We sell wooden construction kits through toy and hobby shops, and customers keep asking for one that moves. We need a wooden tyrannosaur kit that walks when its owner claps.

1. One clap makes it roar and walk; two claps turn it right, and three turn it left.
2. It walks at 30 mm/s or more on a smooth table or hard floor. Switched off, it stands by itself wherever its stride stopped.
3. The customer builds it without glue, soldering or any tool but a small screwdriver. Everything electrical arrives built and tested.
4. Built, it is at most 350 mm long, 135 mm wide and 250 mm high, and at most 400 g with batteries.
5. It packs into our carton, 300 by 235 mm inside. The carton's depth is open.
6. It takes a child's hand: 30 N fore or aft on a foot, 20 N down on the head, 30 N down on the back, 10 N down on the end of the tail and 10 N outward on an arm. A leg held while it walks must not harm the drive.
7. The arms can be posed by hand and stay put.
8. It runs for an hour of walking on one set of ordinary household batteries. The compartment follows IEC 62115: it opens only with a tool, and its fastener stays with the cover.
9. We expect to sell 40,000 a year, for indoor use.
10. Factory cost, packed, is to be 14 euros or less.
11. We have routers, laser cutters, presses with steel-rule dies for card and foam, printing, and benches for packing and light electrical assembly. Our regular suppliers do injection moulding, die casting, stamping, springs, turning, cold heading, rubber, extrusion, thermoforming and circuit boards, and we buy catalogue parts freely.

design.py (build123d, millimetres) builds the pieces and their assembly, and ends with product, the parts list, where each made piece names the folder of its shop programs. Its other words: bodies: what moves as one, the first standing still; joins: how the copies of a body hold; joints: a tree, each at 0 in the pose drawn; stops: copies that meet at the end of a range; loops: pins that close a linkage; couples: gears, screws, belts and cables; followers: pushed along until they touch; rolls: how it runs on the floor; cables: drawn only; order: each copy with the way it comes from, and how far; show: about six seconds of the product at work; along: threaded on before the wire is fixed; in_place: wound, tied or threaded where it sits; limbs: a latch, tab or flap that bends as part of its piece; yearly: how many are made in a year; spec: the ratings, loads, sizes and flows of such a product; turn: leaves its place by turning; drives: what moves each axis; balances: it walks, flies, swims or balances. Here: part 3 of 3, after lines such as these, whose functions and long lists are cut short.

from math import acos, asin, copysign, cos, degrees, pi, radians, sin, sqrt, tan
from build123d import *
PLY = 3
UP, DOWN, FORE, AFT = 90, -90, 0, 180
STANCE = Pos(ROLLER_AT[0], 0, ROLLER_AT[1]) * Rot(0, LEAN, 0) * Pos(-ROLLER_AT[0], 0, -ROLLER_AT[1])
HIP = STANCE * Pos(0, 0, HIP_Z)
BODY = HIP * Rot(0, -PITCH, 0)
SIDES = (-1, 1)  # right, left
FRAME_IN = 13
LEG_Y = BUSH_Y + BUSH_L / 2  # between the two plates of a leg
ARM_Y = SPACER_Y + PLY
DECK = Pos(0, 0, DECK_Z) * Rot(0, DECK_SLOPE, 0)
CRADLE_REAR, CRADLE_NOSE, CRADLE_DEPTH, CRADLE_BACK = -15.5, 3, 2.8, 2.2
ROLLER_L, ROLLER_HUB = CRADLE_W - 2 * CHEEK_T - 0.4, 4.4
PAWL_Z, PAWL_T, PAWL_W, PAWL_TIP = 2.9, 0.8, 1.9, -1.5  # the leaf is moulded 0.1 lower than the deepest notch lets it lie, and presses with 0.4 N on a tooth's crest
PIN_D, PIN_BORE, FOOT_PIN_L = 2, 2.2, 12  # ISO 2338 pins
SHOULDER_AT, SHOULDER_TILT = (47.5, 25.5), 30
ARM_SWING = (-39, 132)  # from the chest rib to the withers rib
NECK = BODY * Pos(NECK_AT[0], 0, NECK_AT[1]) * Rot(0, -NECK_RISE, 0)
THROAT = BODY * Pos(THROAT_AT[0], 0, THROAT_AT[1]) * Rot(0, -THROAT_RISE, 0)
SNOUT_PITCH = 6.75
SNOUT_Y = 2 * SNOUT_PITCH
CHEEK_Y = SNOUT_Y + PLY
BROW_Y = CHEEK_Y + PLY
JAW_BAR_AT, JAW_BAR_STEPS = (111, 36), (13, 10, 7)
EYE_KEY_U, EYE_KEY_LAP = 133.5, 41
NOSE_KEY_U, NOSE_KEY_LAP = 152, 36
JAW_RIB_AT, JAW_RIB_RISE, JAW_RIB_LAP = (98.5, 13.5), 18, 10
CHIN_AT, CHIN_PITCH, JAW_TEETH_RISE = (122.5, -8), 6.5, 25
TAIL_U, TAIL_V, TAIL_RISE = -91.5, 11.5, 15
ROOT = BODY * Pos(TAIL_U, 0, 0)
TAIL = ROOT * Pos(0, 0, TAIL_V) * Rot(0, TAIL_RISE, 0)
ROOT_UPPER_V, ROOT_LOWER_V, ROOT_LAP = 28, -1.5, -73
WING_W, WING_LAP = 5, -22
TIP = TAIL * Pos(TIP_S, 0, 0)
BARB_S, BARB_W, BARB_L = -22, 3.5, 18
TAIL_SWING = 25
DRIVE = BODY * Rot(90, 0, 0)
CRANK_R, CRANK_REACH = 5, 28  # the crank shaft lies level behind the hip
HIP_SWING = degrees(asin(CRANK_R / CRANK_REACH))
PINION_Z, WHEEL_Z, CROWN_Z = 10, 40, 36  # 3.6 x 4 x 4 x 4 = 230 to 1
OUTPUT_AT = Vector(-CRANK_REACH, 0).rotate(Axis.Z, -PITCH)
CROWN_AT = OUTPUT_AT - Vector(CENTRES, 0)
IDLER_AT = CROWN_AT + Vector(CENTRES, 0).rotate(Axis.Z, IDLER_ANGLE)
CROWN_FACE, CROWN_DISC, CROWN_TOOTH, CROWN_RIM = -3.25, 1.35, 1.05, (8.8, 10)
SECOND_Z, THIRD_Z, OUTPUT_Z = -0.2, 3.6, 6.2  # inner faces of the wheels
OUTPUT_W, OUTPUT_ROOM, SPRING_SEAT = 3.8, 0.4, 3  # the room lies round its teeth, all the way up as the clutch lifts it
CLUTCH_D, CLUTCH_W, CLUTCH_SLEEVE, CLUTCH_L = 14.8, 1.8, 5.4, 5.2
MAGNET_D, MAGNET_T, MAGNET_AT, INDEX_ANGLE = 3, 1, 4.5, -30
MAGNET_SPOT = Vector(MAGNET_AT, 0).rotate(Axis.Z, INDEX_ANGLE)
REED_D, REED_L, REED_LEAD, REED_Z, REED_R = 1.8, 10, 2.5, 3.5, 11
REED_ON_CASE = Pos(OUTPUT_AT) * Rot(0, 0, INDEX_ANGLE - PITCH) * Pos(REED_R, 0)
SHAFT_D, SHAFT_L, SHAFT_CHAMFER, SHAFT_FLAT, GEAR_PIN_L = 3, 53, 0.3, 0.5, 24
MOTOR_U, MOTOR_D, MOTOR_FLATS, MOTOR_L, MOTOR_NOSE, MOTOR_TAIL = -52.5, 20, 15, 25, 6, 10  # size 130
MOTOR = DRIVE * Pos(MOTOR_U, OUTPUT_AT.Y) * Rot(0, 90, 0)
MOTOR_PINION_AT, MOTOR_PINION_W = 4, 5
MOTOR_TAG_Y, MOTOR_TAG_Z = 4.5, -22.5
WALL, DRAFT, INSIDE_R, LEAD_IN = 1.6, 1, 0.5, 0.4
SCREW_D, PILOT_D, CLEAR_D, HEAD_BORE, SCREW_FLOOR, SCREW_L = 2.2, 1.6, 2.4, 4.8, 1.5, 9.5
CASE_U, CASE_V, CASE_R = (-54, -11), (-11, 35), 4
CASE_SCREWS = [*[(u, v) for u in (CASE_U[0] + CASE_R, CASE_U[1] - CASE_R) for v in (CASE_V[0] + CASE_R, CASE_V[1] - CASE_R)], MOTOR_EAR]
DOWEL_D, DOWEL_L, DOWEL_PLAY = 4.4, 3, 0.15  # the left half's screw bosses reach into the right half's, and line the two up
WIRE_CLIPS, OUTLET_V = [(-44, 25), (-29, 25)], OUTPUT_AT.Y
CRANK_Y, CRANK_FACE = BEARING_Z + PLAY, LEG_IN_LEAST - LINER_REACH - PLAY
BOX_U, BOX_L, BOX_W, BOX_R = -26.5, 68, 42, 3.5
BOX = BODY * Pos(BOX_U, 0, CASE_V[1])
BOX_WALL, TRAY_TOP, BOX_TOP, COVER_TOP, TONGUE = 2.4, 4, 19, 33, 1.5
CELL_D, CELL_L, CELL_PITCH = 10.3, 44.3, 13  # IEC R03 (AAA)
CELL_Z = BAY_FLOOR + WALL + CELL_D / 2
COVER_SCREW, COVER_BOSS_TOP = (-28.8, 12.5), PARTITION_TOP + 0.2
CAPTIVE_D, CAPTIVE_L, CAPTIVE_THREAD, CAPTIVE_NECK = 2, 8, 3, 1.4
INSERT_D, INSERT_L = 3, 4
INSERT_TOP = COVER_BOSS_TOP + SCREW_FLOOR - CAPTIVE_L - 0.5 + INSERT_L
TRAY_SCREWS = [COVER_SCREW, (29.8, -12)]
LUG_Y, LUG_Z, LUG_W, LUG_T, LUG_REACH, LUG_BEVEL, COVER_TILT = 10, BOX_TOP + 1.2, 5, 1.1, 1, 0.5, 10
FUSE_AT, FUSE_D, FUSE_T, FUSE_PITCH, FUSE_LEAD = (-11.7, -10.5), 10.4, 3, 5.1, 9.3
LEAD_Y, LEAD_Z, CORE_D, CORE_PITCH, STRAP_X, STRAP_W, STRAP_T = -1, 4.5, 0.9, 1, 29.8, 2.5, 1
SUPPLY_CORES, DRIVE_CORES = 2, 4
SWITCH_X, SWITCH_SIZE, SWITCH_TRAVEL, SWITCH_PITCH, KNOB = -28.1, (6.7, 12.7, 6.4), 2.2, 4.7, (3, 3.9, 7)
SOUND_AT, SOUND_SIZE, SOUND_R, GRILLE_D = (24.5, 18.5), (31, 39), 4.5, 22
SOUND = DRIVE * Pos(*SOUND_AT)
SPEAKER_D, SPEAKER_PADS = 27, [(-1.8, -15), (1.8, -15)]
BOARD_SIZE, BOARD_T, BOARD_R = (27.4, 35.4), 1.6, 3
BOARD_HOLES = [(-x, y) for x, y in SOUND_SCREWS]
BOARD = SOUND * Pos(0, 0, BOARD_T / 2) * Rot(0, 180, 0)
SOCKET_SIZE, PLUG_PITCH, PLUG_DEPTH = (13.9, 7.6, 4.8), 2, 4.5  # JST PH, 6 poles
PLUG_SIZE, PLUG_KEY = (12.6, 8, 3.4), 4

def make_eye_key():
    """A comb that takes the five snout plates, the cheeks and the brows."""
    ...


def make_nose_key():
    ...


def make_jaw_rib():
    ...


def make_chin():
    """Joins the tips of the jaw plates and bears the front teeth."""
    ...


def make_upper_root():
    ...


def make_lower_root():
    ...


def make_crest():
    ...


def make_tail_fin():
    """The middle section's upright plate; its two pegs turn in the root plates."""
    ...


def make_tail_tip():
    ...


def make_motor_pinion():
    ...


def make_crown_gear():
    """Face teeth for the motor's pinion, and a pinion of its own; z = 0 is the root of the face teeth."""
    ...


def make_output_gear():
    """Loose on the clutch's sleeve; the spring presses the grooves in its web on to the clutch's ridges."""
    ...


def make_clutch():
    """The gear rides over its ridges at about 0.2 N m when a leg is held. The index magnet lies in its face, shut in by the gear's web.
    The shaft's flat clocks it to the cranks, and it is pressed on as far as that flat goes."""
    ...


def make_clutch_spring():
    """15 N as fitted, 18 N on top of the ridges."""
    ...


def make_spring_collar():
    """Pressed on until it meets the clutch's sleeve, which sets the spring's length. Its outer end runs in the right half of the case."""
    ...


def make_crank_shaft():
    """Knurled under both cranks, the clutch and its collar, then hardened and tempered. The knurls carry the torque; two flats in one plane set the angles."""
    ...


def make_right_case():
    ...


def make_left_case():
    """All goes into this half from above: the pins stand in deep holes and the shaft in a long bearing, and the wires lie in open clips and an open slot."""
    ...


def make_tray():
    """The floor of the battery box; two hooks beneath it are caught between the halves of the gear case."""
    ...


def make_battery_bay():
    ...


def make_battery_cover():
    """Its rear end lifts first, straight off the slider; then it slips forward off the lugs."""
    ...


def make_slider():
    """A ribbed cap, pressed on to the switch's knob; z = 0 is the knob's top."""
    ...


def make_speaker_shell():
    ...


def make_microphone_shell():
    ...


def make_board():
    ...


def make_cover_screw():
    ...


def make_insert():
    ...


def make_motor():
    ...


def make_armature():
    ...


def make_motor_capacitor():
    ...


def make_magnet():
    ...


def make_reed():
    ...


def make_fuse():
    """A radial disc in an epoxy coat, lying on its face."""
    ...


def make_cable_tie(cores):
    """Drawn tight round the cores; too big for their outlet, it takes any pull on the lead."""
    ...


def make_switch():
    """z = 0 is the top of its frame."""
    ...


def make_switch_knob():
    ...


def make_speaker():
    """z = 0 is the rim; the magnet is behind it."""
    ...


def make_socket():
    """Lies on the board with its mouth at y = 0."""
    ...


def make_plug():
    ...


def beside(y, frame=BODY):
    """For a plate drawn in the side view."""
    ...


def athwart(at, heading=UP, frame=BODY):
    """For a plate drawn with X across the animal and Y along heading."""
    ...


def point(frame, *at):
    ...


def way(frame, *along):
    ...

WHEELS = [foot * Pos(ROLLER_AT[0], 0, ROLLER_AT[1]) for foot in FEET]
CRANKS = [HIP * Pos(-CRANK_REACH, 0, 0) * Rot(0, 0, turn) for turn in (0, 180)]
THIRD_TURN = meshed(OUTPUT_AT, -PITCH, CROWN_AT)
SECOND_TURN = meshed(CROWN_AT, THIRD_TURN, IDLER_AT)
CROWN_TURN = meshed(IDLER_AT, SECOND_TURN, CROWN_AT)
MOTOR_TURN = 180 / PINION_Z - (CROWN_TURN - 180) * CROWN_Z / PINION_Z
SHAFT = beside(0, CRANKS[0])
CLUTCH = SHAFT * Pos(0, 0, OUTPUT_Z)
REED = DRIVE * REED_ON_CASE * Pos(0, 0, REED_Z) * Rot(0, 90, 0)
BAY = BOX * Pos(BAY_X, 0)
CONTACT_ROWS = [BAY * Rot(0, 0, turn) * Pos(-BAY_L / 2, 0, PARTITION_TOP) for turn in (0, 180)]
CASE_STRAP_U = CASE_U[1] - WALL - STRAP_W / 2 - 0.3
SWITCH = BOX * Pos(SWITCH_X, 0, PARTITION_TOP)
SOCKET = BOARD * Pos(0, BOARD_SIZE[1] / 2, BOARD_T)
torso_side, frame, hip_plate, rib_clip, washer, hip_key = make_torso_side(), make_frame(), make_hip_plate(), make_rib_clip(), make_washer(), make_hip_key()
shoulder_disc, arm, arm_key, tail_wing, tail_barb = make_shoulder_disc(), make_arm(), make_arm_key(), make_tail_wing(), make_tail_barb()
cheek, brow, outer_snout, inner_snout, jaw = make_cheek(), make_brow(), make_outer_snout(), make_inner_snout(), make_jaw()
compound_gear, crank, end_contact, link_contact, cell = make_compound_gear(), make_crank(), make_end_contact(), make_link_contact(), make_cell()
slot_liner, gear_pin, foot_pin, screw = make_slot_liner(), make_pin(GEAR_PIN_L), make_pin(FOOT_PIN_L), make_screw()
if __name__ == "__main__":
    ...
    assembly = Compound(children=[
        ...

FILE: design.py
        *[beside(side * SNOUT_Y) * Pos(*JAW_BAR_AT) * Rot(0, 0, 90) * washer for side in SIDES],  # Washer
        athwart(JAW_RIB_AT, JAW_RIB_RISE) * make_jaw_rib(),  # Jaw rib-1
        athwart(CHIN_AT, JAW_TEETH_RISE) * make_chin(),  # Chin-1
        *[beside(side * CHEEK_Y) * cheek for side in SIDES],  # Cheek
        *[beside(side * BROW_Y) * brow for side in SIDES],  # Brow
        athwart((EYE_KEY_U, 0)) * make_eye_key(),  # Eye key-1
        *[beside(side * SNOUT_Y) * outer_snout for side in SIDES],  # Outer snout
        *[beside(k * SNOUT_PITCH) * inner_snout for k in (-1, 0, 1)],  # Inner snout
        athwart((NOSE_KEY_U, 0)) * make_nose_key(),  # Nose key-1
        athwart((0, ROOT_UPPER_V), FORE, ROOT) * make_upper_root(),  # Upper root-1
        athwart((0, ROOT_LOWER_V), FORE, ROOT) * make_lower_root(),  # Lower root-1
        beside(0) * make_crest(),  # Crest-1
        beside(0, ROOT) * make_tail_fin(),  # Tail fin-1
        *[athwart((0, side * WING_W), FORE, TAIL) * tail_wing for side in SIDES],  # Tail wing
        beside(0, TIP) * make_tail_tip(),  # Tail tip-1
        *[athwart((BARB_S, side * BARB_W), FORE, TIP) * tail_barb for side in SIDES],  # Tail barb
        DRIVE * make_left_case(),  # Left case-1
        DRIVE * make_right_case(),  # Right case-1
        MOTOR * make_motor(),  # Motor-1
        MOTOR * make_armature(),  # Armature-1
        MOTOR * Pos(MOTOR_FLATS / 2 + 1.4, 0, MOTOR_TAG_Z) * make_motor_capacitor(),  # Motor capacitor-1
        MOTOR * Pos(0, 0, MOTOR_PINION_AT) * Rot(0, 0, MOTOR_TURN) * make_motor_pinion(),  # Motor pinion-1
        *[DRIVE * Pos(at) * Pos(0, 0, -GEAR_PIN_L / 2) * gear_pin for at in (CROWN_AT, IDLER_AT)],  # Gear pin
        DRIVE * Pos(CROWN_AT) * Pos(0, 0, CROWN_FACE) * Rot(0, 0, CROWN_TURN) * make_crown_gear(),  # Crown gear-1
        DRIVE * Pos(IDLER_AT) * Pos(0, 0, SECOND_Z) * Rot(0, 0, SECOND_TURN) * compound_gear,  # Compound gear-1
        DRIVE * Pos(CROWN_AT) * Pos(0, 0, THIRD_Z) * Rot(0, 0, THIRD_TURN) * compound_gear,  # Compound gear-2
        CLUTCH * make_output_gear(),  # Output gear-1
        CLUTCH * make_clutch(),  # Clutch-1
        CLUTCH * Pos(0, 0, SPRING_SEAT) * make_clutch_spring(),  # Clutch spring-1
        CLUTCH * Pos(0, 0, CLUTCH_L) * make_spring_collar(),  # Spring collar-1
        CLUTCH * Pos(MAGNET_SPOT) * Pos(0, 0, CLUTCH_W - MAGNET_T) * make_magnet(),  # Magnet-1
        REED * make_reed(),  # Reed switch-1
        DRIVE * Pos(CASE_STRAP_U, OUTLET_V, -DRIVE_CORES * CORE_PITCH / 2) * Rot(-90, 0, 0) * make_cable_tie(DRIVE_CORES),  # Case tie-1
        SHAFT * make_crank_shaft(),  # Crank shaft-1
        *[beside(-CRANK_Y, place) * crank for place in CRANKS],  # Crank
        *[DRIVE * Pos(*at, DOWEL_L + SCREW_FLOOR) * screw for at in CASE_SCREWS],  # Screw
        BOX * make_tray(),  # Tray-1
        BOX * make_battery_bay(),  # Battery bay-1
        BOX * make_battery_cover(),  # Battery cover-1
        *[BOX * Pos(*at, TRAY_TOP - SCREW_FLOOR) * Rot(180, 0, 0) * screw for at in TRAY_SCREWS],  # Screw
        BOX * Pos(*COVER_SCREW, INSERT_TOP) * make_insert(),  # Insert-1
        BOX * Pos(*COVER_SCREW, COVER_BOSS_TOP + SCREW_FLOOR) * make_cover_screw(),  # Cover screw-1
        *[row * Pos(0, -CELL_PITCH) * end_contact for row in CONTACT_ROWS],  # End contact
        *[row * Pos(0, CELL_PITCH / 2) * link_contact for row in CONTACT_ROWS],  # Link contact
        *[BAY * Pos(0, k * CELL_PITCH, CELL_Z) * Rot(0, -90 if k else 90, 0) * Pos(0, 0, -CELL_L / 2) * cell for k in (-1, 0, 1)],  # Cell
        BOX * Pos(*FUSE_AT, WALL) * make_fuse(),  # Fuse-1
        BOX * Pos(STRAP_X, LEAD_Y, LEAD_Z) * make_cable_tie(SUPPLY_CORES),  # Cable tie-1
        SWITCH * make_switch(),  # Switch-1
        SWITCH * Pos(0, SWITCH_TRAVEL / 2) * make_switch_knob(),  # Switch knob-1
        SWITCH * Pos(0, SWITCH_TRAVEL / 2, KNOB[2]) * make_slider(),  # Slider-1
        SOUND * make_speaker_shell(),  # Speaker shell-1
        SOUND * make_microphone_shell(),  # Microphone shell-1
        SOUND * Pos(0, 0, FRAME_IN - WALL) * make_speaker(),  # Speaker-1
        BOARD * make_board(),  # Board-1
        SOCKET * make_socket(),  # Socket-1
        SOCKET * make_plug(),  # Plug-1
        *[BOARD * Pos(*at, BOARD_T + SCREW_FLOOR) * screw for at in BOARD_HOLES],  # Screw
    ])


# ================================================================ Product
def folder(name):
    return name.lower().replace(" ", "_")


def made(names, material, finish, **more):
    return {name: {"folder": folder(name), "material": material, "finish": finish, **more} for name in names}


def pressed(host, *others):
    return [[host, other, "press"] for other in others]


def both(name):
    return [f"{name}-1", f"{name}-2"]


def put(copies, comes_from=None, travel=0):
    step = {"put": [copies] if isinstance(copies, str) else copies}
    return step | {"from": comes_from, "travel": travel} if comes_from else step


def from_sides(name, travel, first=1):
    return [put(f"{name}-{first + k}", [0, side, 0], travel) for k, side in enumerate(SIDES)]


def hinge(name, on_body, at, axis, **more):
    return {"name": name, "type": "hinge", "on": on_body, "moves": name, "at": at, "axis": axis, **more}


def wire(colour, *points):
    """A 28 AWG wire through points given as u, y, v."""
    spots = [(BODY * Pos(*p)).position for p in points]
    ways = [(spots[min(k + 1, len(spots) - 1)] - spots[max(k - 1, 0)]).normalized() for k in range(len(spots))]
    return {"d": CORE_D, "finish": f"{colour} plastic", "through": [["body", list(spot), list(along)] for spot, along in zip(spots, ways)]}


def lead(pole):
    """A core's way through its tie and outlet, and in an arch of its own over the sound unit, down into its pole of the plug."""
    y, u, v = (pole - SUPPLY_CORES - 0.5) * CORE_PITCH, SOUND_AT[0] + (pole - 3.5) * PLUG_PITCH, CASE_V[1] + LEAD_Z
    mouth, plug_y = SOUND_AT[1] + BOARD_SIZE[1] / 2 + PLUG_SIZE[1] - PLUG_DEPTH, (BOARD_T + SOCKET_SIZE[2]) / 2
    if pole <= SUPPLY_CORES:
        outlet = [(-1, y, v), (BOX_U + STRAP_X, y, v), (6, y, v), (9, y, v + 1.3)]
    else:
        inside = [(along, y, OUTLET_V) for along in (CASE_STRAP_U - 2, CASE_STRAP_U, CASE_U[1], CASE_U[1] + 3)]
        outlet = [*inside, (-3, y, 16.5), (5, y, 26), (8, y, 32), (8.3, y, 37), (8.6, y, 41)]
    centre = (u + 10.5 - 0.4 * pole) / 2
    arch = [(centre + (u - centre) * cos(radians(a)), y + (plug_y - y) * (150 - a) / 130, mouth + 1 + (3.6 + 1.3 * pole) * sin(radians(a))) for a in (140, 110, 80, 50, 20)]
    return [*outlet, *arch, (u, plug_y, mouth)]


def clipped(y):
    """A motor wire's way through both clips, along the floor of the left half."""
    return [(u + along, y, v) for u, v in WIRE_CLIPS for along in (-1.5, 1.5)]


def reed_lead(end):
    u, v, _ = (REED_ON_CASE * Pos(end * (REED_L / 2 + REED_LEAD), 0)).position
    return u, -REED_Z, v


def fuse_lead(side):
    return BOX_U + FUSE_AT[0] - FUSE_LEAD, FUSE_AT[1] + side * FUSE_PITCH / 2, CASE_V[1] + WALL + FUSE_T / 2


WOODEN = ["Frame", "Hip plate", "Torso side", "Rib clip", "Back rib", "Withers rib", "Belly rib", "Chest rib", "Keel", "Belly tie", "Hip axle", "Hip spacer", "Washer", "Hip key",
          "Inner leg", "Outer leg", "Thigh rib", "Deck", "Toe cap", "Middle toe", "Outer toe", "Inner toe", "Foot bar", "Shoulder bar", "Shoulder disc", "Arm", "Arm key",
          "Spine", "Neck shelf", "Lower neck rib", "Upper neck rib", "Neck lock", "Throat liner", "Throat", "Skull rib", "Jaw bar", "Jaw", "Jaw rib", "Chin", "Cheek", "Brow",
          "Eye key", "Outer snout", "Inner snout", "Nose key", "Upper root", "Lower root", "Crest", "Tail fin", "Tail wing", "Tail tip", "Tail barb"]
MOTOR_NAME = "brushed DC motor size 130, 3 to 6 V, 2 W, 18000 rpm at 4.5 V"
SWITCH_NAME = "slide switch SS12D10G7, 3 A at 125 V AC, 2 A at 30 V DC"
LIMBS = (("right", 1, -1), ("left", 2, 1))
STEPS, STRIDE, WAG = 8, 27, 15
RIGHTWARD, LEFTWARD = [0, -1, 0], [0, 1, 0]
AHEAD, BEHIND, ABOVE, BELOW = way(BODY, 1, 0, 0), way(BODY, -1, 0, 0), way(BODY, 0, 0, 1), way(BODY, 0, 0, -1)
NECK_UP, DECK_UP, DECK_DOWN = way(NECK, 0, 0, 1), way(STANCE * DECK, 0, 0, 1), way(STANCE * DECK, 0, 0, -1)


def foot_copies(name, n):
    return [f"{name}-{2 * n - 1}", f"{name}-{2 * n}"]

def leg_copies(n):
    single = ("Inner leg", "Slot liner", "Outer leg", "Thigh rib", "Deck", "Toe cap", "Outer toe", "Inner toe", "Cradle", "Foot pin")
    return [f"{name}-{n}" for name in single] + [copy for name in ("Middle toe", "Foot bar") for copy in foot_copies(name, n)]


def leg_joins(n):
    toes, plates = foot_copies("Middle toe", n), [f"Inner leg-{n}", f"Outer leg-{n}"]
    all_toes = [*toes, f"Outer toe-{n}", f"Inner toe-{n}"]
    return [*pressed(f"Deck-{n}", *all_toes, *plates), *pressed(f"Thigh rib-{n}", *plates), *pressed(f"Toe cap-{n}", *all_toes),
            *[join for bar in foot_copies("Foot bar", n) for join in pressed(bar, *toes, *plates)],
            *pressed(f"Cradle-{n}", f"Foot pin-{n}", *toes),
            *pressed(f"Roller-{n}", f"Tyre-{n}"), *pressed(f"Inner leg-{n}", f"Slot liner-{n}")]


def wheel_steps(n):
    return [put(f"Cradle-{n}"), {"group": f"wheel {n}", "steps": [put(f"Roller-{n}"), put(f"Tyre-{n}", RIGHTWARD, 12)]},
            put(f"@wheel {n}", way(STANCE, 0, 0, -1), 15), put(f"Foot pin-{n}", LEFTWARD, 20)]


def leg_steps(n, side):
    outward = [0, side, 0]
    return [{"group": f"toes {n}", "steps": [put(f"@wheel unit {n}"), *from_sides("Middle toe", 10, 2 * n - 1)]},
            put(f"Deck-{n}"), put(f"@toes {n}", DECK_DOWN, 30), put(f"Inner leg-{n}", DECK_UP, 30), put(f"Outer leg-{n}", DECK_UP, 140),
            put(f"Thigh rib-{n}", outward, 30), put(f"Slot liner-{n}", [0, -side, 0], 30), put(foot_copies("Foot bar", n), outward, 40),
            put([f"Outer toe-{n}", f"Inner toe-{n}"], DECK_DOWN, 30), {"put": [f"Toe cap-{n}"], "path": [way(STANCE * DECK, 0, 0, 10), way(STANCE * DECK, 40, 0, 0)]}]


product = {
    "name": "Clap-controlled walking plywood T-rex",
    "yearly": 40000,
    "pieces": {
        **made(WOODEN, "plywood", "maple"),
        **made(["Left case", "Right case", "Tray", "Battery bay", "Battery cover", "Slider", "Speaker shell", "Microphone shell"], "ABS", "#d9d4a9 plastic"),
        **made(["Motor pinion", "Crown gear", "Compound gear", "Clutch", "Spring collar", "Slot liner", "Hip bush", "Cradle"], "acetal (POM)", "#f2efe4 plastic"),
        **made(["Output gear", "Crank", "Roller"], "PA6", "#e8e0c0 plastic"),
        **made(["Tyre"], "rubber NR", "#cdbb8a rubber"),
        **made(["Crank shaft"], "bolt steel 23MnB4", "nickel"),
        **made(["Clutch spring"], "spring steel", "steel"),
        **made(["End contact", "Link contact"], "stainless spring steel 301", "nickel", flexible=True),
        **made(["Board"], "FR4", "green plastic"),
        "Gear pin": {"bought": f"ISO2338 {PIN_D}x{GEAR_PIN_L}"},
        "Foot pin": {"bought": f"ISO2338 {PIN_D}x{FOOT_PIN_L}"},
        "Screw": {"bought": f"TAPPING {SCREW_D}x{SCREW_L}"},
        "Cover screw": {"bought": f"captive pan head screw M{CAPTIVE_D}x{CAPTIVE_L}, cross recess, with a reduced shank", "finish": "nickel", "material": "steel", "grams": 0.2,
                        "threads": [{"male": True, "d": CAPTIVE_D, "pitch": 0.4, "from": [0, 0, CAPTIVE_THREAD - CAPTIVE_L], "to": [0, 0, -CAPTIVE_L]}]},
        "Insert": {"bought": f"INSERT M{CAPTIVE_D}x{INSERT_L}"},
        "Cell": {"bought": "CELL AAA", "grams": 11.5},
        "Magnet": {"bought": f"MAGNET {MAGNET_D}x{MAGNET_T}"},
        "Motor": {"bought": MOTOR_NAME, "finish": "zinc steel", "material": "steel", "grams": 16},
        "Armature": {"bought": MOTOR_NAME, "finish": "steel", "material": "steel", "grams": 1},  # its shaft alone; the rotor is weighed with the can
        "Motor capacitor": {"bought": "ceramic capacitor 100 nF 50 V, leaded", "finish": "#c8862c plastic", "material": "ceramic", "grams": 0.1},
        "Reed switch": {"bought": "reed switch 1.8 x 10, normally open, 10 to 15 AT, 0.5 A", "finish": "clear", "material": "glass", "grams": 0.1},
        "Fuse": {"bought": "resettable fuse (PTC) MF-R075, holds 0.75 A, trips at 1.5 A", "finish": "#d9b324 plastic", "material": "epoxy", "grams": 0.7},
        **{name: {"bought": f"cable tie 2.5 wide, trimmed, round {cores} cores", "finish": "white plastic", "material": "PA6", "grams": 0.1}
           for name, cores in (("Cable tie", SUPPLY_CORES), ("Case tie", DRIVE_CORES))},
        "Switch": {"bought": SWITCH_NAME, "finish": "nickel", "material": "steel", "grams": 1.3},
        "Switch knob": {"bought": SWITCH_NAME, "finish": "black plastic", "material": "PA6", "grams": 0.2},
        "Speaker": {"bought": "speaker 27 mm, 8 ohm, 0.5 W", "finish": "black plastic", "material": "steel", "grams": 5},
        "Socket": {"bought": "JST PH socket S6B-PH-K, 6 poles, 2 A", "finish": "white plastic", "material": "PA6", "grams": 0.3},
        "Plug": {"bought": "JST PH plug PHR-6, 6 poles, 2 A", "finish": "white plastic", "material": "PA6", "grams": 0.2},
    },
    "bodies": {
        "body": ["Frame-1"],
        # The output gear turns with the shaft until the clutch slips, and then lifts 0.8 against its spring
        "crank": ["Crank shaft-1", "Clutch-1", "Magnet-1", "Output gear-1", "Clutch spring-1", "Spring collar-1", *both("Crank")],
        "third gear": ["Compound gear-2"],
        "second gear": ["Compound gear-1"],
        "crown": ["Crown gear-1"],
        "motor": ["Armature-1", "Motor pinion-1"],
        "switch": ["Switch knob-1", "Slider-1"],
        "tail": ["Tail fin-1", *both("Tail wing")],
        "tail tip": ["Tail tip-1", *both("Tail barb")],
        **{f"{hand} leg": leg_copies(n) for hand, n, _ in LIMBS},
        **{f"{hand} roller": [f"Roller-{n}", f"Tyre-{n}"] for hand, n, _ in LIMBS},
        **{f"{hand} arm": [f"Arm-{n}"] for hand, n, _ in LIMBS},
    },
    "joins": [
        *[join for n in (1, 2) for join in (
            *pressed(f"Frame-{n}", "Hip axle-1", "Belly tie-1", "Shoulder bar-1", "Withers rib-1", "Belly rib-1", "Chest rib-1"),
            *pressed(f"Frame-{n}", "Neck shelf-1", "Neck lock-1", "Upper root-1", "Lower root-1"),
            *pressed(f"Torso side-{n}", f"Rib clip-{n}", "Back rib-1", "Withers rib-1", "Belly rib-1", "Chest rib-1", "Belly tie-1", "Shoulder bar-1"),
            *pressed("Hip axle-1", f"Hip plate-{n}", f"Torso side-{n}", f"Hip spacer-{n}", f"Hip bush-{n}", f"Washer-{n}", f"Hip key-{n}"),
            *pressed("Shoulder bar-1", f"Shoulder disc-{n}", f"Arm key-{n}"),
            *pressed("Jaw bar-1", f"Jaw-{n}", f"Washer-{n + 2}", f"Cheek-{n}"),
            *pressed(f"Jaw-{n}", "Jaw rib-1", "Chin-1"),
            *pressed("Eye key-1", f"Cheek-{n}", f"Brow-{n}", f"Outer snout-{n}"),
            *pressed("Skull rib-1", f"Cheek-{n}"),
            *pressed("Nose key-1", f"Outer snout-{n}"),
            *pressed("Tail fin-1", f"Tail wing-{n}"),
            *pressed("Tail tip-1", f"Tail barb-{n}"),
            *pressed("Crank shaft-1", f"Crank-{n}"),
            [f"End contact-{n}", "Battery bay-1", "clamp"],  # each clip is sprung 6 degrees closer than its partition
            [f"Link contact-{n}", "Battery bay-1", "clamp"],
            *leg_joins(n))],
        *[join for n in (1, 2, 3) for join in pressed(f"Inner snout-{n}", "Eye key-1", "Nose key-1")],
        *pressed("Spine-1", "Neck shelf-1", "Lower neck rib-1", "Upper neck rib-1", "Neck lock-1", "Throat liner-1", "Throat-1", "Skull rib-1", "Jaw bar-1"),
        *pressed("Neck shelf-1", "Lower neck rib-1", "Upper neck rib-1"),
        *pressed("Chest rib-1", "Keel-1"),
        *pressed("Upper root-1", "Crest-1"),
        *pressed("Right case-1", "Frame-1"),
        *pressed("Left case-1", "Frame-2"),
        *pressed("Battery bay-1", "Insert-1"),
        *pressed("Switch knob-1", "Slider-1"),
        *pressed("Speaker shell-1", "Frame-1"),
        *pressed("Microphone shell-1", "Frame-2"),
        *pressed("Clutch-1", "Crank shaft-1", "Magnet-1"),
        *pressed("Spring collar-1", "Crank shaft-1"),
        *pressed("Armature-1", "Motor pinion-1"),
        *pressed("Socket-1", "Plug-1"),  # a friction lock, which parts by hand
        ["Motor capacitor-1", "Motor-1", "solder"],
        ["Socket-1", "Board-1", "solder"],
        ["Reed switch-1", "Left case-1", "glue"],
        ["Switch-1", "Battery bay-1", "glue"],
        ["Fuse-1", "Tray-1", "glue"],
        ["Speaker-1", "Speaker shell-1", "glue"],
    ],
    "joints": [
        hinge("crank", "body", point(DRIVE, *OUTPUT_AT), RIGHTWARD),
        hinge("third gear", "body", point(DRIVE, *CROWN_AT), RIGHTWARD),
        hinge("second gear", "body", point(DRIVE, *IDLER_AT), RIGHTWARD),
        hinge("crown", "body", point(DRIVE, *CROWN_AT), RIGHTWARD),
        hinge("motor", "body", point(MOTOR, 0, 0, 0), AHEAD),
        *[hinge(f"{hand} leg", "body", point(HIP, 0, side * LEG_Y, 0), RIGHTWARD, range=[-HIP_SWING, HIP_SWING]) for hand, _, side in LIMBS],
        *[hinge(f"{hand} roller", f"{hand} leg", point(WHEELS[n - 1], 0, 0, 0), LEFTWARD) for hand, n, _ in LIMBS],
        *[hinge(f"{hand} arm", "body", point(BODY, SHOULDER_AT[0], side * ARM_Y, SHOULDER_AT[1]), RIGHTWARD, range=ARM_SWING, holds_by=[f"Arm-{n}", "Shoulder bar-1"])
          for hand, n, side in LIMBS],
        # Nothing holds the tail's two hinges: they lean, so it sways with the gait and its weight centres it
        hinge("tail", "body", point(ROOT, 0, 0, TAIL_V), ABOVE, range=[-TAIL_SWING, TAIL_SWING], holds_by="hand"),
        hinge("tail tip", "tail", point(TIP, 0, 0, 0), way(TAIL, 0, 0, 1), range=[-TAIL_SWING, TAIL_SWING], holds_by="hand"),
        {"name": "switch", "type": "slide", "on": "body", "moves": "switch", "at": point(SWITCH, 0, 0, 0), "axis": LEFTWARD, "range": [-SWITCH_TRAVEL, 0]},
    ],
    "limbs": [{"name": f"{hand} pawl", "of": f"Cradle-{n}", "box": [[CRADLE_REAR + CRADLE_BACK + 0.1, 0, PAWL_Z - 0.1], [0, ROLLER_L / 2 + 0.1, PAWL_Z + 2 * PAWL_T]],
               "at": point(WHEELS[n - 1], CRADLE_REAR + CRADLE_BACK, (ROLLER_L - PAWL_W) / 2, PAWL_Z + PAWL_T / 2), "axis": RIGHTWARD, "range": [0, 7]} for hand, n, _ in LIMBS],
    "stops": [
        *[{"joint": f"{hand} arm", "at": end, "between": [f"Arm-{n}", stop]} for hand, n, _ in LIMBS for end, stop in zip(ARM_SWING, ("Chest rib-1", "Withers rib-1"))],
        *[{"joint": "tail", "at": side * TAIL_SWING, "between": ["Tail fin-1", "Upper root-1"]} for side in SIDES],
        *[{"joint": "tail tip", "at": side * TAIL_SWING, "between": ["Tail tip-1", "Tail wing-2"]} for side in SIDES],
        *[{"joint": "switch", "at": end, "between": ["Switch knob-1", "Switch-1"]} for end in (-SWITCH_TRAVEL, 0)],
    ],
    "loops": [{"between": [f"{hand} leg", "crank"], "type": "slot", "at": point(HIP, -CRANK_REACH - side * CRANK_R, side * (LEG_Y - PLY), 0),
               "axis": RIGHTWARD, "along": way(HIP, 1, 0, 0)} for hand, _, side in LIMBS],
    "couples": [
        {"follows": "third gear", "drive": "crank", "ratio": -WHEEL_Z / PINION_Z, "between": ["Compound gear-2", "Output gear-1"]},
        {"follows": "second gear", "drive": "third gear", "ratio": -WHEEL_Z / PINION_Z, "between": ["Compound gear-1", "Compound gear-2"]},
        {"follows": "crown", "drive": "second gear", "ratio": -WHEEL_Z / PINION_Z, "between": ["Crown gear-1", "Compound gear-1"]},
        {"follows": "motor", "drive": "crown", "ratio": -CROWN_Z / PINION_Z, "between": ["Motor pinion-1", "Crown gear-1"]},
    ],
    "followers": [{"joint": f"{hand} pawl", "between": [f"{hand} pawl", f"Roller-{n}"], "toward": -1} for hand, n, _ in LIMBS],
    # 0.8 mN m at the motor, 230 to 1 and 60% efficiency; the clutch limits the peak. Walking takes 0.02 N m, and 0.08 at each lift of the torso.
    "drives": [{"joint": "crank", "by": ["Motor-1", "Armature-1"], "rated": 0.11, "peak": 0.2, "speed": 468, "brake": False}],
    "balances": True,  # it walks, but it also stands without power at any angle of the cranks
    # It steps at 70 mm/s: the foot that swings forward rolls, and the other's roller is locked by its pawl
    "rolls": {"along": [1, 0, 0], "wheels": [[f"{hand} roller", f"Tyre-{n}"] for hand, n, _ in LIMBS]},
    # Supply: three AAA cells in series, 4.5 V, through the fuse and the slide switch to pole 1 of the plug; pole 2 is minus.
    # It gives 0.5 A walking, 1 A while the clutch slips and 1.6 A as the motor starts, and 0.16 A more for the roar; switch and plug bear 2 A.
    # The fuse should trip on a jammed motor, but 1.5 A is close to the 1.6, so a jam must be tried with worn cells too. The switch is the only stop, and cuts everything.
    # On the board, a MOSFET that blocks reversed cells feeds the H-bridge, the speaker's transistor and, through a filter, the controller.
    # Motor: H-bridge, poles 3 and 4. Crank index (reed switch): a controller input, pole 5, with its return on pole 6.
    # Speaker: two wires to the board. Microphone: on the board.
    # Battery box and gear case are wired apart, on the bench; their crimped ends meet only in the plug.
    # One clap turns the cranks round and round. Two or three rock them over the half turn, timed from the index, that keeps one foot behind.
    # That foot pushes while the other drags its heel, and it rolls freely on its way back, so each push yaws the animal away from it: 33 to 49 degrees a second.
    # The controller's program, which counts the claps and holds the roar, is no part of this design
    "cables": [
        wire("red", (-50.4, -13, 52), (-52.6, -13, 48.5), (-53.5, -13, 43.5), (-53.2, -13, 40.3), (-50.8, -13, 38.3), fuse_lead(-1)),
        wire("red", fuse_lead(1), (-51, -7, 38.2), (-53.6, -4.6, 39), (-54.6, -3.6, 41.5), (-54.6, -4.7, 45.1)),
        wire("red", (-54.6, 0, 45.1), (-54.7, -0.9, 42.5), (-53.6, -1.5, 39.9), (-51, -1.5, 38.8), (-47, -1.5, 38.8), (-30, -1.5, 39.5), *lead(1)),
        wire("black", (1.4, 13, 52), (3, 13, 48), (3.2, 13, 42), (1, 12, 38.8), (-5, 8.5, 38.5), (-8, 4.5, 38.8), (-7.2, 1, 39.2), (-4.2, -0.4, 39.5), *lead(2)),
        wire("yellow", (-75, 9.3, 18.5), (-70, 9.8, 20.5), (-58, 9.6, 22), (-51, 9.8, 22.6), *clipped(9.8),
             (-23.5, 8.3, 24), (-21.5, 3.5, 20.5), (-20.5, 0.8, 17), (-18.8, 0.5, 14.7), *lead(3)),
        wire("blue", (-75, 9.3, 9.5), (-73, 10, 11.3), (-72.2, 10.4, 14), (-71, 10.7, 17.5), (-66, 10.7, 20.5), (-58, 10.7, 21.6), (-51, 10.8, 22.6), *clipped(10.8),
             (-23, 9.3, 24), (-21, 4.5, 20.5), (-20.4, 1.8, 17), (-18.8, 1.5, 14.7), *lead(4)),
        wire("green", reed_lead(-1), (-22, -1, 10.5), (-21, 1.5, 11.8), (-18.8, 2.5, 13.5), *lead(5)),
        wire("black", reed_lead(1), (-17.5, -1.5, -2.5), (-21, 1.5, -1), (-22, 3.5, 4), (-21, 3.7, 9.5), (-19, 3.5, 13), *lead(6)),
        *[wire(colour, *[(SOUND_AT[0] - x, y, SOUND_AT[1] + pad_y + rise) for y, rise in ((-9, 5.5), (-5.5, 2), (-BOARD_T / 2, 0))])
          for colour, (x, pad_y) in zip(("black", "red"), SPEAKER_PADS)],
    ],
    "order": [
        {"group": "box", "steps": [
            put("Battery bay-1"), put("Insert-1", ABOVE, 15), put(both("End contact") + both("Link contact"), ABOVE, 20),
            put(["Switch-1", "Switch knob-1"], ABOVE, 20), put("Slider-1", ABOVE, 10),
            {"put": ["Cable tie-1"], "in_place": "tied"}, {"group": "floor", "steps": [put("Tray-1"), put("Fuse-1", ABOVE, 10)]}, put("@floor", BELOW, 15),
            put(["Screw-6", "Screw-7"], BELOW, 15)]},
        {"group": "motor unit", "steps": [put(["Motor-1", "Armature-1"]), put("Motor pinion-1", AHEAD, 12), put("Motor capacitor-1", LEFTWARD, 10)]},
        {"group": "output", "steps": [
            put("Crank shaft-1"), put("Clutch-1", RIGHTWARD, 35), put("Magnet-1", RIGHTWARD, 25), put("Output gear-1", RIGHTWARD, 35),
            put("Clutch spring-1", RIGHTWARD, 35), put("Spring collar-1", RIGHTWARD, 35)]},
        {"group": "drive", "steps": [
            put("Left case-1"), put(both("Gear pin"), RIGHTWARD, 35), put("Reed switch-1", RIGHTWARD, 20), put("Crown gear-1", RIGHTWARD, 25),
            put("@motor unit", RIGHTWARD, 30), {"put": ["Case tie-1"], "in_place": "tied"},
            put("Compound gear-1", RIGHTWARD, 20), put("Compound gear-2", RIGHTWARD, 20), put("@output", RIGHTWARD, 50),
            put("@box", RIGHTWARD, 55), put("Right case-1", RIGHTWARD, 35), put([f"Screw-{n}" for n in range(1, 6)], RIGHTWARD, 35), *from_sides("Crank", 20)]},
        {"group": "sound", "steps": [
            put("Speaker shell-1"), put("Speaker-1", LEFTWARD, 20),
            {"group": "circuit", "steps": [put("Board-1"), put("Socket-1", LEFTWARD, 10)]}, put("@circuit", LEFTWARD, 15),
            put("Microphone shell-1", LEFTWARD, 20), put(["Screw-8", "Screw-9"], LEFTWARD, 30)]},
        *[{"group": f"wheel unit {n}", "steps": wheel_steps(n)} for _, n, _ in LIMBS],
        *[{"group": f"{hand} limb", "steps": leg_steps(n, side)} for hand, n, side in LIMBS],
        {"group": "head", "steps": [
            put("Spine-1"), put("Neck shelf-1", way(NECK, -1, 0, 0), 55), put(["Lower neck rib-1", "Upper neck rib-1"], NECK_UP, 50),
            put("Throat liner-1", way(THROAT, 0, 0, -1), 20), put("Throat-1", way(THROAT, 0, 0, -1), 20), put("Skull rib-1", ABOVE, 35), put("Jaw bar-1", LEFTWARD, 45),
            *from_sides("Jaw", 20), *from_sides("Washer", 20, 3),
            {"put": ["Jaw rib-1"], "path": [way(BODY * Rot(0, -JAW_RIB_RISE, 0), -24, 0, 0), way(BODY, 0, 0, -40)]},
            put("Chin-1", way(BODY * Rot(0, -JAW_TEETH_RISE, 0), 1, 0, 0), 20), *from_sides("Cheek", 15), put("Eye key-1", BELOW, 80),
            put(both("Brow"), ABOVE, 55), put(both("Outer snout") + [f"Inner snout-{n}" for n in (1, 2, 3)], ABOVE, 65), put("Nose key-1", ABOVE, 45)]},
        {"group": "tip", "steps": [
            put("Tail tip-1"), put(both("Tail barb"), LEFTWARD, 20),
            {"put": ["Tail wing-1"], "path": [way(TAIL, 0, 0, -25)]}, {"put": ["Tail wing-2"], "path": [way(TAIL, 0, 0, 25)]}]},
        {"group": "whole tail", "steps": [
            put("Tail fin-1"), put("@tip", way(TAIL, -1, 0, 0), 65), put("Upper root-1", ABOVE, 30), put("Lower root-1", BELOW, 20), put("Crest-1", ABOVE, 30)]},
        put("Frame-1"), put(["Hip axle-1", "Belly tie-1"], LEFTWARD, 45), put("@drive", LEFTWARD, 55), put("@sound", LEFTWARD, 55), put("Frame-2", LEFTWARD, 45),
        *from_sides("Hip plate", 40), put("Plug-1", ABOVE, 40), put("@whole tail", BEHIND, 40), *from_sides("Torso side", 30), put("Shoulder bar-1", LEFTWARD, 100),
        put(["Belly rib-1", "Chest rib-1"], BELOW, 50), put("Keel-1", AHEAD, 30), put("@head", way(NECK, 1, 0, 0), 40), put("Neck lock-1", NECK_UP, 35),
        put(["Back rib-1", "Withers rib-1", *both("Rib clip")], ABOVE, 45),
        *from_sides("Shoulder disc", 25), *from_sides("Arm", 25), put(both("Arm key"), way(BODY * Rot(0, -SHOULDER_TILT, 0), 0, 0, 1), 60),
        *from_sides("Hip spacer", 25), *from_sides("Hip bush", 25), *[put(f"@{hand} limb", [0, side, 0], 45) for hand, _, side in LIMBS],
        *from_sides("Washer", 25), put(both("Hip key"), way(HIP, 1, 0, 0), 30),
        put([f"Cell-{n}" for n in (1, 2, 3)], ABOVE, 40),
        {"put": ["Battery cover-1"], "turn": {"at": point(BOX, BOX_L / 2, 0, BOX_TOP), "axis": LEFTWARD, "angle": COVER_TILT},
         "path": [way(BOX, LUG_REACH + 0.1, 0, 0.2), way(BOX, 0, 0, 30)]}, put("Cover screw-1", ABOVE, 30),
    ],
    "show": [
        {"move": {"switch": -SWITCH_TRAVEL, "right arm": 30, "left arm": 30}, "seconds": 0.7},
        *[{"move": {"crank": 180 * step - 90, "roll": STRIDE * (step - 0.5), "tail": WAG * (-1) ** step, "tail tip": WAG * (-1) ** step}, "seconds": 0.4, "steady": True}
          for step in range(1, STEPS + 1)],
        {"move": {"crank": 180 * STEPS, "roll": STRIDE * STEPS, "tail": 0, "tail tip": 0, "right arm": 0, "left arm": 0}, "seconds": 0.6},
    ],
    "spec": {
        "size": [315, 120, 225], "grams": 315, "volts": 4.5, "watts": 3,
        "loads": [  # a child's hand
            {"on": "Deck-1", "newtons": 30, "way": [1, 0, 0]},
            {"on": "Deck-2", "newtons": 30, "way": [-1, 0, 0]},
            {"on": "Skull rib-1", "newtons": 20, "way": [0, 0, -1]},
            {"on": "Battery cover-1", "newtons": 30, "way": BELOW},
            {"on": "Tail tip-1", "newtons": 10, "way": [0, 0, -1]},
            {"on": "Arm-1", "newtons": 10, "way": RIGHTWARD},
        ],
    },
}
